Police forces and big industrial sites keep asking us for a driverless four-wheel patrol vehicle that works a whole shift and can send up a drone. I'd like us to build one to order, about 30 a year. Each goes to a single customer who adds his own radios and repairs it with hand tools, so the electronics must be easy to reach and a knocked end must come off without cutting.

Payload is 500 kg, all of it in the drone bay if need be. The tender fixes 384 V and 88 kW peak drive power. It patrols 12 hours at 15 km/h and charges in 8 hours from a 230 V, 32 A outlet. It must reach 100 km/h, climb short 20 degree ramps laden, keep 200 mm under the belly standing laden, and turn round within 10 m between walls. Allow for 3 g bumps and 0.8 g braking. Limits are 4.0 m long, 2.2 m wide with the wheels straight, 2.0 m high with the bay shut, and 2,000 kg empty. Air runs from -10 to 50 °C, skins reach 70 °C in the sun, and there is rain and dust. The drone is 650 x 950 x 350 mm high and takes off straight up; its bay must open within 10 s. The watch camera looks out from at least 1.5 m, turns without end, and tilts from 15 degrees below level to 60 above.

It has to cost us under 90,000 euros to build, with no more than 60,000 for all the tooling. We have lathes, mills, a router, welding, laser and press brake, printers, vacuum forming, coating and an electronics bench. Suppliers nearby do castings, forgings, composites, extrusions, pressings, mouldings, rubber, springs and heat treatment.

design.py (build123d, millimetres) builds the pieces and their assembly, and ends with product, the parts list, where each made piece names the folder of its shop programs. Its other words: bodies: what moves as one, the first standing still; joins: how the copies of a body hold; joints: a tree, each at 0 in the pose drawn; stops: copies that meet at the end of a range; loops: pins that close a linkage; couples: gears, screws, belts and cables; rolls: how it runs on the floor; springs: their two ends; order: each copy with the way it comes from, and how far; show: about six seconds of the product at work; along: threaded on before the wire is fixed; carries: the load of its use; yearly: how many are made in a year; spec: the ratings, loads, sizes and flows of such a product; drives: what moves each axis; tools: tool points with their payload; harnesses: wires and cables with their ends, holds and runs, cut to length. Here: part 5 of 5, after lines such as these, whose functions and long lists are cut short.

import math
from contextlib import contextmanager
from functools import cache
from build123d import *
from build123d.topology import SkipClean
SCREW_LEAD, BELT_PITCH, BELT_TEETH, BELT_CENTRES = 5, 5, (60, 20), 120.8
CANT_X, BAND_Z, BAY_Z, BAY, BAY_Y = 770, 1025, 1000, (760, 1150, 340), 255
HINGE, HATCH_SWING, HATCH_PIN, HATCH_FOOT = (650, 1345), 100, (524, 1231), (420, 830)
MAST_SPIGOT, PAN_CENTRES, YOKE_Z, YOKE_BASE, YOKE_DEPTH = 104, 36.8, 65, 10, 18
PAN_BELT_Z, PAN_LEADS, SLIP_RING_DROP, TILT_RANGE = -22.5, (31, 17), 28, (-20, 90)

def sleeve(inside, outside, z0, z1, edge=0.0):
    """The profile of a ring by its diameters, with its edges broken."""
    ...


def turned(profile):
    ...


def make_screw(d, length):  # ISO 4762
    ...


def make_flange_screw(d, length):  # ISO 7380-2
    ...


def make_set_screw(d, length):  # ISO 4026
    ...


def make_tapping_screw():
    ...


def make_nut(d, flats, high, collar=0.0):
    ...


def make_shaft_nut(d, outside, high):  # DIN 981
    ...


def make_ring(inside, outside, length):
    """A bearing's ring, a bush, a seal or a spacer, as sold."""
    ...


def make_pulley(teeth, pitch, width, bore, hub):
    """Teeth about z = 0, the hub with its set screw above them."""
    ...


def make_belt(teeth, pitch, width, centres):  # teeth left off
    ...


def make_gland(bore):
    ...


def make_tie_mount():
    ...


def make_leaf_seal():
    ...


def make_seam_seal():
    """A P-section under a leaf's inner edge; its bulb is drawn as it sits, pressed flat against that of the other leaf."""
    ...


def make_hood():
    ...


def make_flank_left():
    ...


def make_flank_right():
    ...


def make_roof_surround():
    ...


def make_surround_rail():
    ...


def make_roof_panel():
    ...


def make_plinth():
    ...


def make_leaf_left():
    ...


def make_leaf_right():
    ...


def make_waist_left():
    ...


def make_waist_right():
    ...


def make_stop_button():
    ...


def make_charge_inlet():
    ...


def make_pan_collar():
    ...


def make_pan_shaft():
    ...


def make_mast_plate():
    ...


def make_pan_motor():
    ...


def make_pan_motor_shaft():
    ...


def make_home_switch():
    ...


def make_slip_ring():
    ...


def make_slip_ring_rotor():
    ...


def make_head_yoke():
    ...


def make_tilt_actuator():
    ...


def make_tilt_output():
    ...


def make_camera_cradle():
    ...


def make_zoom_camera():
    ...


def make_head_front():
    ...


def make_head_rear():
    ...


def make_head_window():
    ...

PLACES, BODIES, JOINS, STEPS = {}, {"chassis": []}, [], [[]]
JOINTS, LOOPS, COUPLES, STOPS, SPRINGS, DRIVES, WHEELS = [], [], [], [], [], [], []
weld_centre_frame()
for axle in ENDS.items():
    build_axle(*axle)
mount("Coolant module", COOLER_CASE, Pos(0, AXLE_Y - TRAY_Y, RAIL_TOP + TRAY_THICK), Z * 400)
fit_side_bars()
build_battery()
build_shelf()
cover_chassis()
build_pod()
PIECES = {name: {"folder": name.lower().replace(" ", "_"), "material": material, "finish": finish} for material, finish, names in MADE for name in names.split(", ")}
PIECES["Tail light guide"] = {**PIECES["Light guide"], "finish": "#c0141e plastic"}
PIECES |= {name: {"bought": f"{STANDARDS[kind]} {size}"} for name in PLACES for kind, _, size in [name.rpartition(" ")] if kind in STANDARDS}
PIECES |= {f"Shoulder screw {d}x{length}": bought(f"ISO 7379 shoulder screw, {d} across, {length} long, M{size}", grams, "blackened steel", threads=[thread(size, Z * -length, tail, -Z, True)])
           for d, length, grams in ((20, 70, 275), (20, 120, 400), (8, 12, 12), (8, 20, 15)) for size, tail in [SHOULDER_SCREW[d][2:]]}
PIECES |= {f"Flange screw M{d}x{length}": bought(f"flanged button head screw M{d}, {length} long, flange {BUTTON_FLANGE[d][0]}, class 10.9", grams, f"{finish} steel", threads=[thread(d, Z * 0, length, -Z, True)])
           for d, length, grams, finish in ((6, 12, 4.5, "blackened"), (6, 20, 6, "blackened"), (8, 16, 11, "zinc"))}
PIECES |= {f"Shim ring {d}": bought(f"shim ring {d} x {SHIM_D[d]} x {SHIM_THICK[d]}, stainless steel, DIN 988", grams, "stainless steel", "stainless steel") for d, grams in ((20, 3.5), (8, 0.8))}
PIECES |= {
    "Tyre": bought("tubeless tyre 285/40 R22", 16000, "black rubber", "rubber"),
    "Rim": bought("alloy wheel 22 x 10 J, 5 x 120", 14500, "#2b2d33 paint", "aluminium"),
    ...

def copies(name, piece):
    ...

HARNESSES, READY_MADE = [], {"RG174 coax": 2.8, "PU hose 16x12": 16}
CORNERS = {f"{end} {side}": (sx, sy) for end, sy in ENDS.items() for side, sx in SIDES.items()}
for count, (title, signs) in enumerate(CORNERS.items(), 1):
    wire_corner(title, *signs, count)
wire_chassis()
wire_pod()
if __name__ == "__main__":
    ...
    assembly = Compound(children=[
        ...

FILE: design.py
        *copies("Stop button", make_stop_button()),  # Stop button
        *copies("Stop button nut", make_nut(22, 28, 5)),  # Stop button nut
        *copies("Charge inlet", make_charge_inlet()),  # Charge inlet
        *copies("Charge inlet nut", make_shaft_nut(60, 76, 8)),  # Charge inlet nut
        *copies("Waist left", make_waist_left()),  # Waist left
        *copies("Waist right", make_waist_right()),  # Waist right
        *copies("Flange screw M6x20", make_flange_screw(6, 20)),  # Flange screw M6x20
        *copies("Flank left", make_flank_left()),  # Flank left
        *copies("Surround rail", make_surround_rail()),  # Surround rail
        *copies("Leaf seal", make_leaf_seal()),  # Leaf seal
        *copies("Flank right", make_flank_right()),  # Flank right
        *copies("Hood", make_hood()),  # Hood
        *copies("Roof surround", make_roof_surround()),  # Roof surround
        *copies("Roof panel", make_roof_panel()),  # Roof panel
        *copies("Plinth", make_plinth()),  # Plinth
        *copies("Pan collar", make_pan_collar()),  # Pan collar
        *copies("Pan bearing outer", make_ring(23.9, 32, 7)),  # Pan bearing outer
        *copies("Pan bearing inner", make_ring(20, 23.8, 7)),  # Pan bearing inner
        *copies("Pan shaft", make_pan_shaft()),  # Pan shaft
        *copies("Mast plate", make_mast_plate()),  # Mast plate
        *copies("Pan motor", make_pan_motor()),  # Pan motor
        *copies("Pan motor shaft", make_pan_motor_shaft()),  # Pan motor shaft
        *copies("Screw M3x8", make_screw(3, 8)),  # Screw M3x8
        *copies("Home switch", make_home_switch()),  # Home switch
        *copies("Home magnet", turned(sleeve(0, 4, 0, 2))),  # Home magnet
        *copies("Pan spacer", make_ring(20.1, 23.6, 4)),  # Pan spacer
        *copies("Pan pulley", make_pulley(BELT_TEETH[0], 2, 6, 20, 28)),  # Pan pulley
        *copies("Pan pinion", make_pulley(BELT_TEETH[1], 2, 6, 4, 12)),  # Pan pinion
        *copies("Set screw M4x4", make_set_screw(4, 4)),  # Set screw M4x4
        *copies("Pan belt", make_belt(BELT_TEETH, 2, 6, PAN_CENTRES)),  # Pan belt
        *copies("Slip ring spacer", make_ring(3.2, 6, SLIP_RING_DROP)),  # Slip ring spacer
        *copies("Slip ring", make_slip_ring()),  # Slip ring
        *copies("Slip ring rotor", make_slip_ring_rotor()),  # Slip ring rotor
        *copies("Screw M3x35", make_screw(3, 35)),  # Screw M3x35
        *copies("Head yoke", make_head_yoke()),  # Head yoke
        *copies("Screw M4x16", make_screw(4, 16)),  # Screw M4x16
        *copies("Tilt actuator", make_tilt_actuator()),  # Tilt actuator
        *copies("Tilt output", make_tilt_output()),  # Tilt output
        *copies("Camera cradle", make_camera_cradle()),  # Camera cradle
        *copies("Screw M3x10", make_screw(3, 10)),  # Screw M3x10
        *copies("Zoom camera", make_zoom_camera()),  # Zoom camera
        *copies("Screw M3x12", make_screw(3, 12)),  # Screw M3x12
        *copies("Head front", make_head_front()),  # Head front
        *copies("Head window", make_head_window()),  # Head window
        *copies("Head rear", make_head_rear()),  # Head rear
        *copies("Tapping screw 2.9x16", make_tapping_screw()),  # Tapping screw 2.9x16
        *copies("Leaf left", make_leaf_left()),  # Leaf left
        *copies("Seam seal", make_seam_seal()),  # Seam seal
        *copies("Leaf right", make_leaf_right()),  # Leaf right
        *copies("Power gland", make_gland(14.6)),  # Power gland
        *copies("Signal gland", make_gland(6.1)),  # Signal gland
        *copies("Tie mount", make_tie_mount()),  # Tie mount
    ])


def chassis_pose(front, rear, twist=0):
    """Steering angles of both axles, and the lift of two wheels across from each other."""
    steering = {f"{corner} steering": front if "front" in corner else rear for corner in CORNERS}
    return steering | {f"{corner} suspension": twist * (corner in ("front left", "rear right")) for corner in CORNERS}


product = {
    "name": "Micropolis M1 autonomous patrol vehicle",
    "yearly": 30,
    "pieces": PIECES, "bodies": BODIES, "joins": JOINS, "order": STEPS[0],
    "joints": JOINTS, "loops": LOOPS, "couples": COUPLES, "stops": STOPS, "springs": SPRINGS, "drives": DRIVES, "harnesses": HARNESSES,
    "rolls": {"along": [0, -1, 0], "wheels": WHEELS},
    "tools": [{"on": "Landing pad-1", "at": [0, BAY_Y, BAY_Z + 11], "payload_kg": 500}],
    "carries": [{"on": ["Landing pad-1"], "newtons": 4900}],
    "spec": {"size": [2010, 3620, None], "grams": 1800000, "volts": 384, "watts": 88000},
    "show": [{"move": {**chassis_pose(0, 0), "roll": 1500, "camera pan": 60}, "light": True, "seconds": 1.5},
             {"move": {**chassis_pose(25, -25), "camera pan": -60, "camera tilt": -15}, "seconds": 1},
             {"move": {**chassis_pose(-20, -20), "camera tilt": 30}, "seconds": 1},
             {"move": {**chassis_pose(0, 0, 8), "roll": 2500}, "seconds": 1},
             {"move": {**chassis_pose(0, 0), "left hatch": HATCH_SWING, "right hatch": HATCH_SWING, "camera pan": 180, "camera tilt": 70}, "seconds": 1.5},
             {"move": {"left hatch": 0, "right hatch": 0, "camera pan": 0, "camera tilt": 0}, "seconds": 1}]}
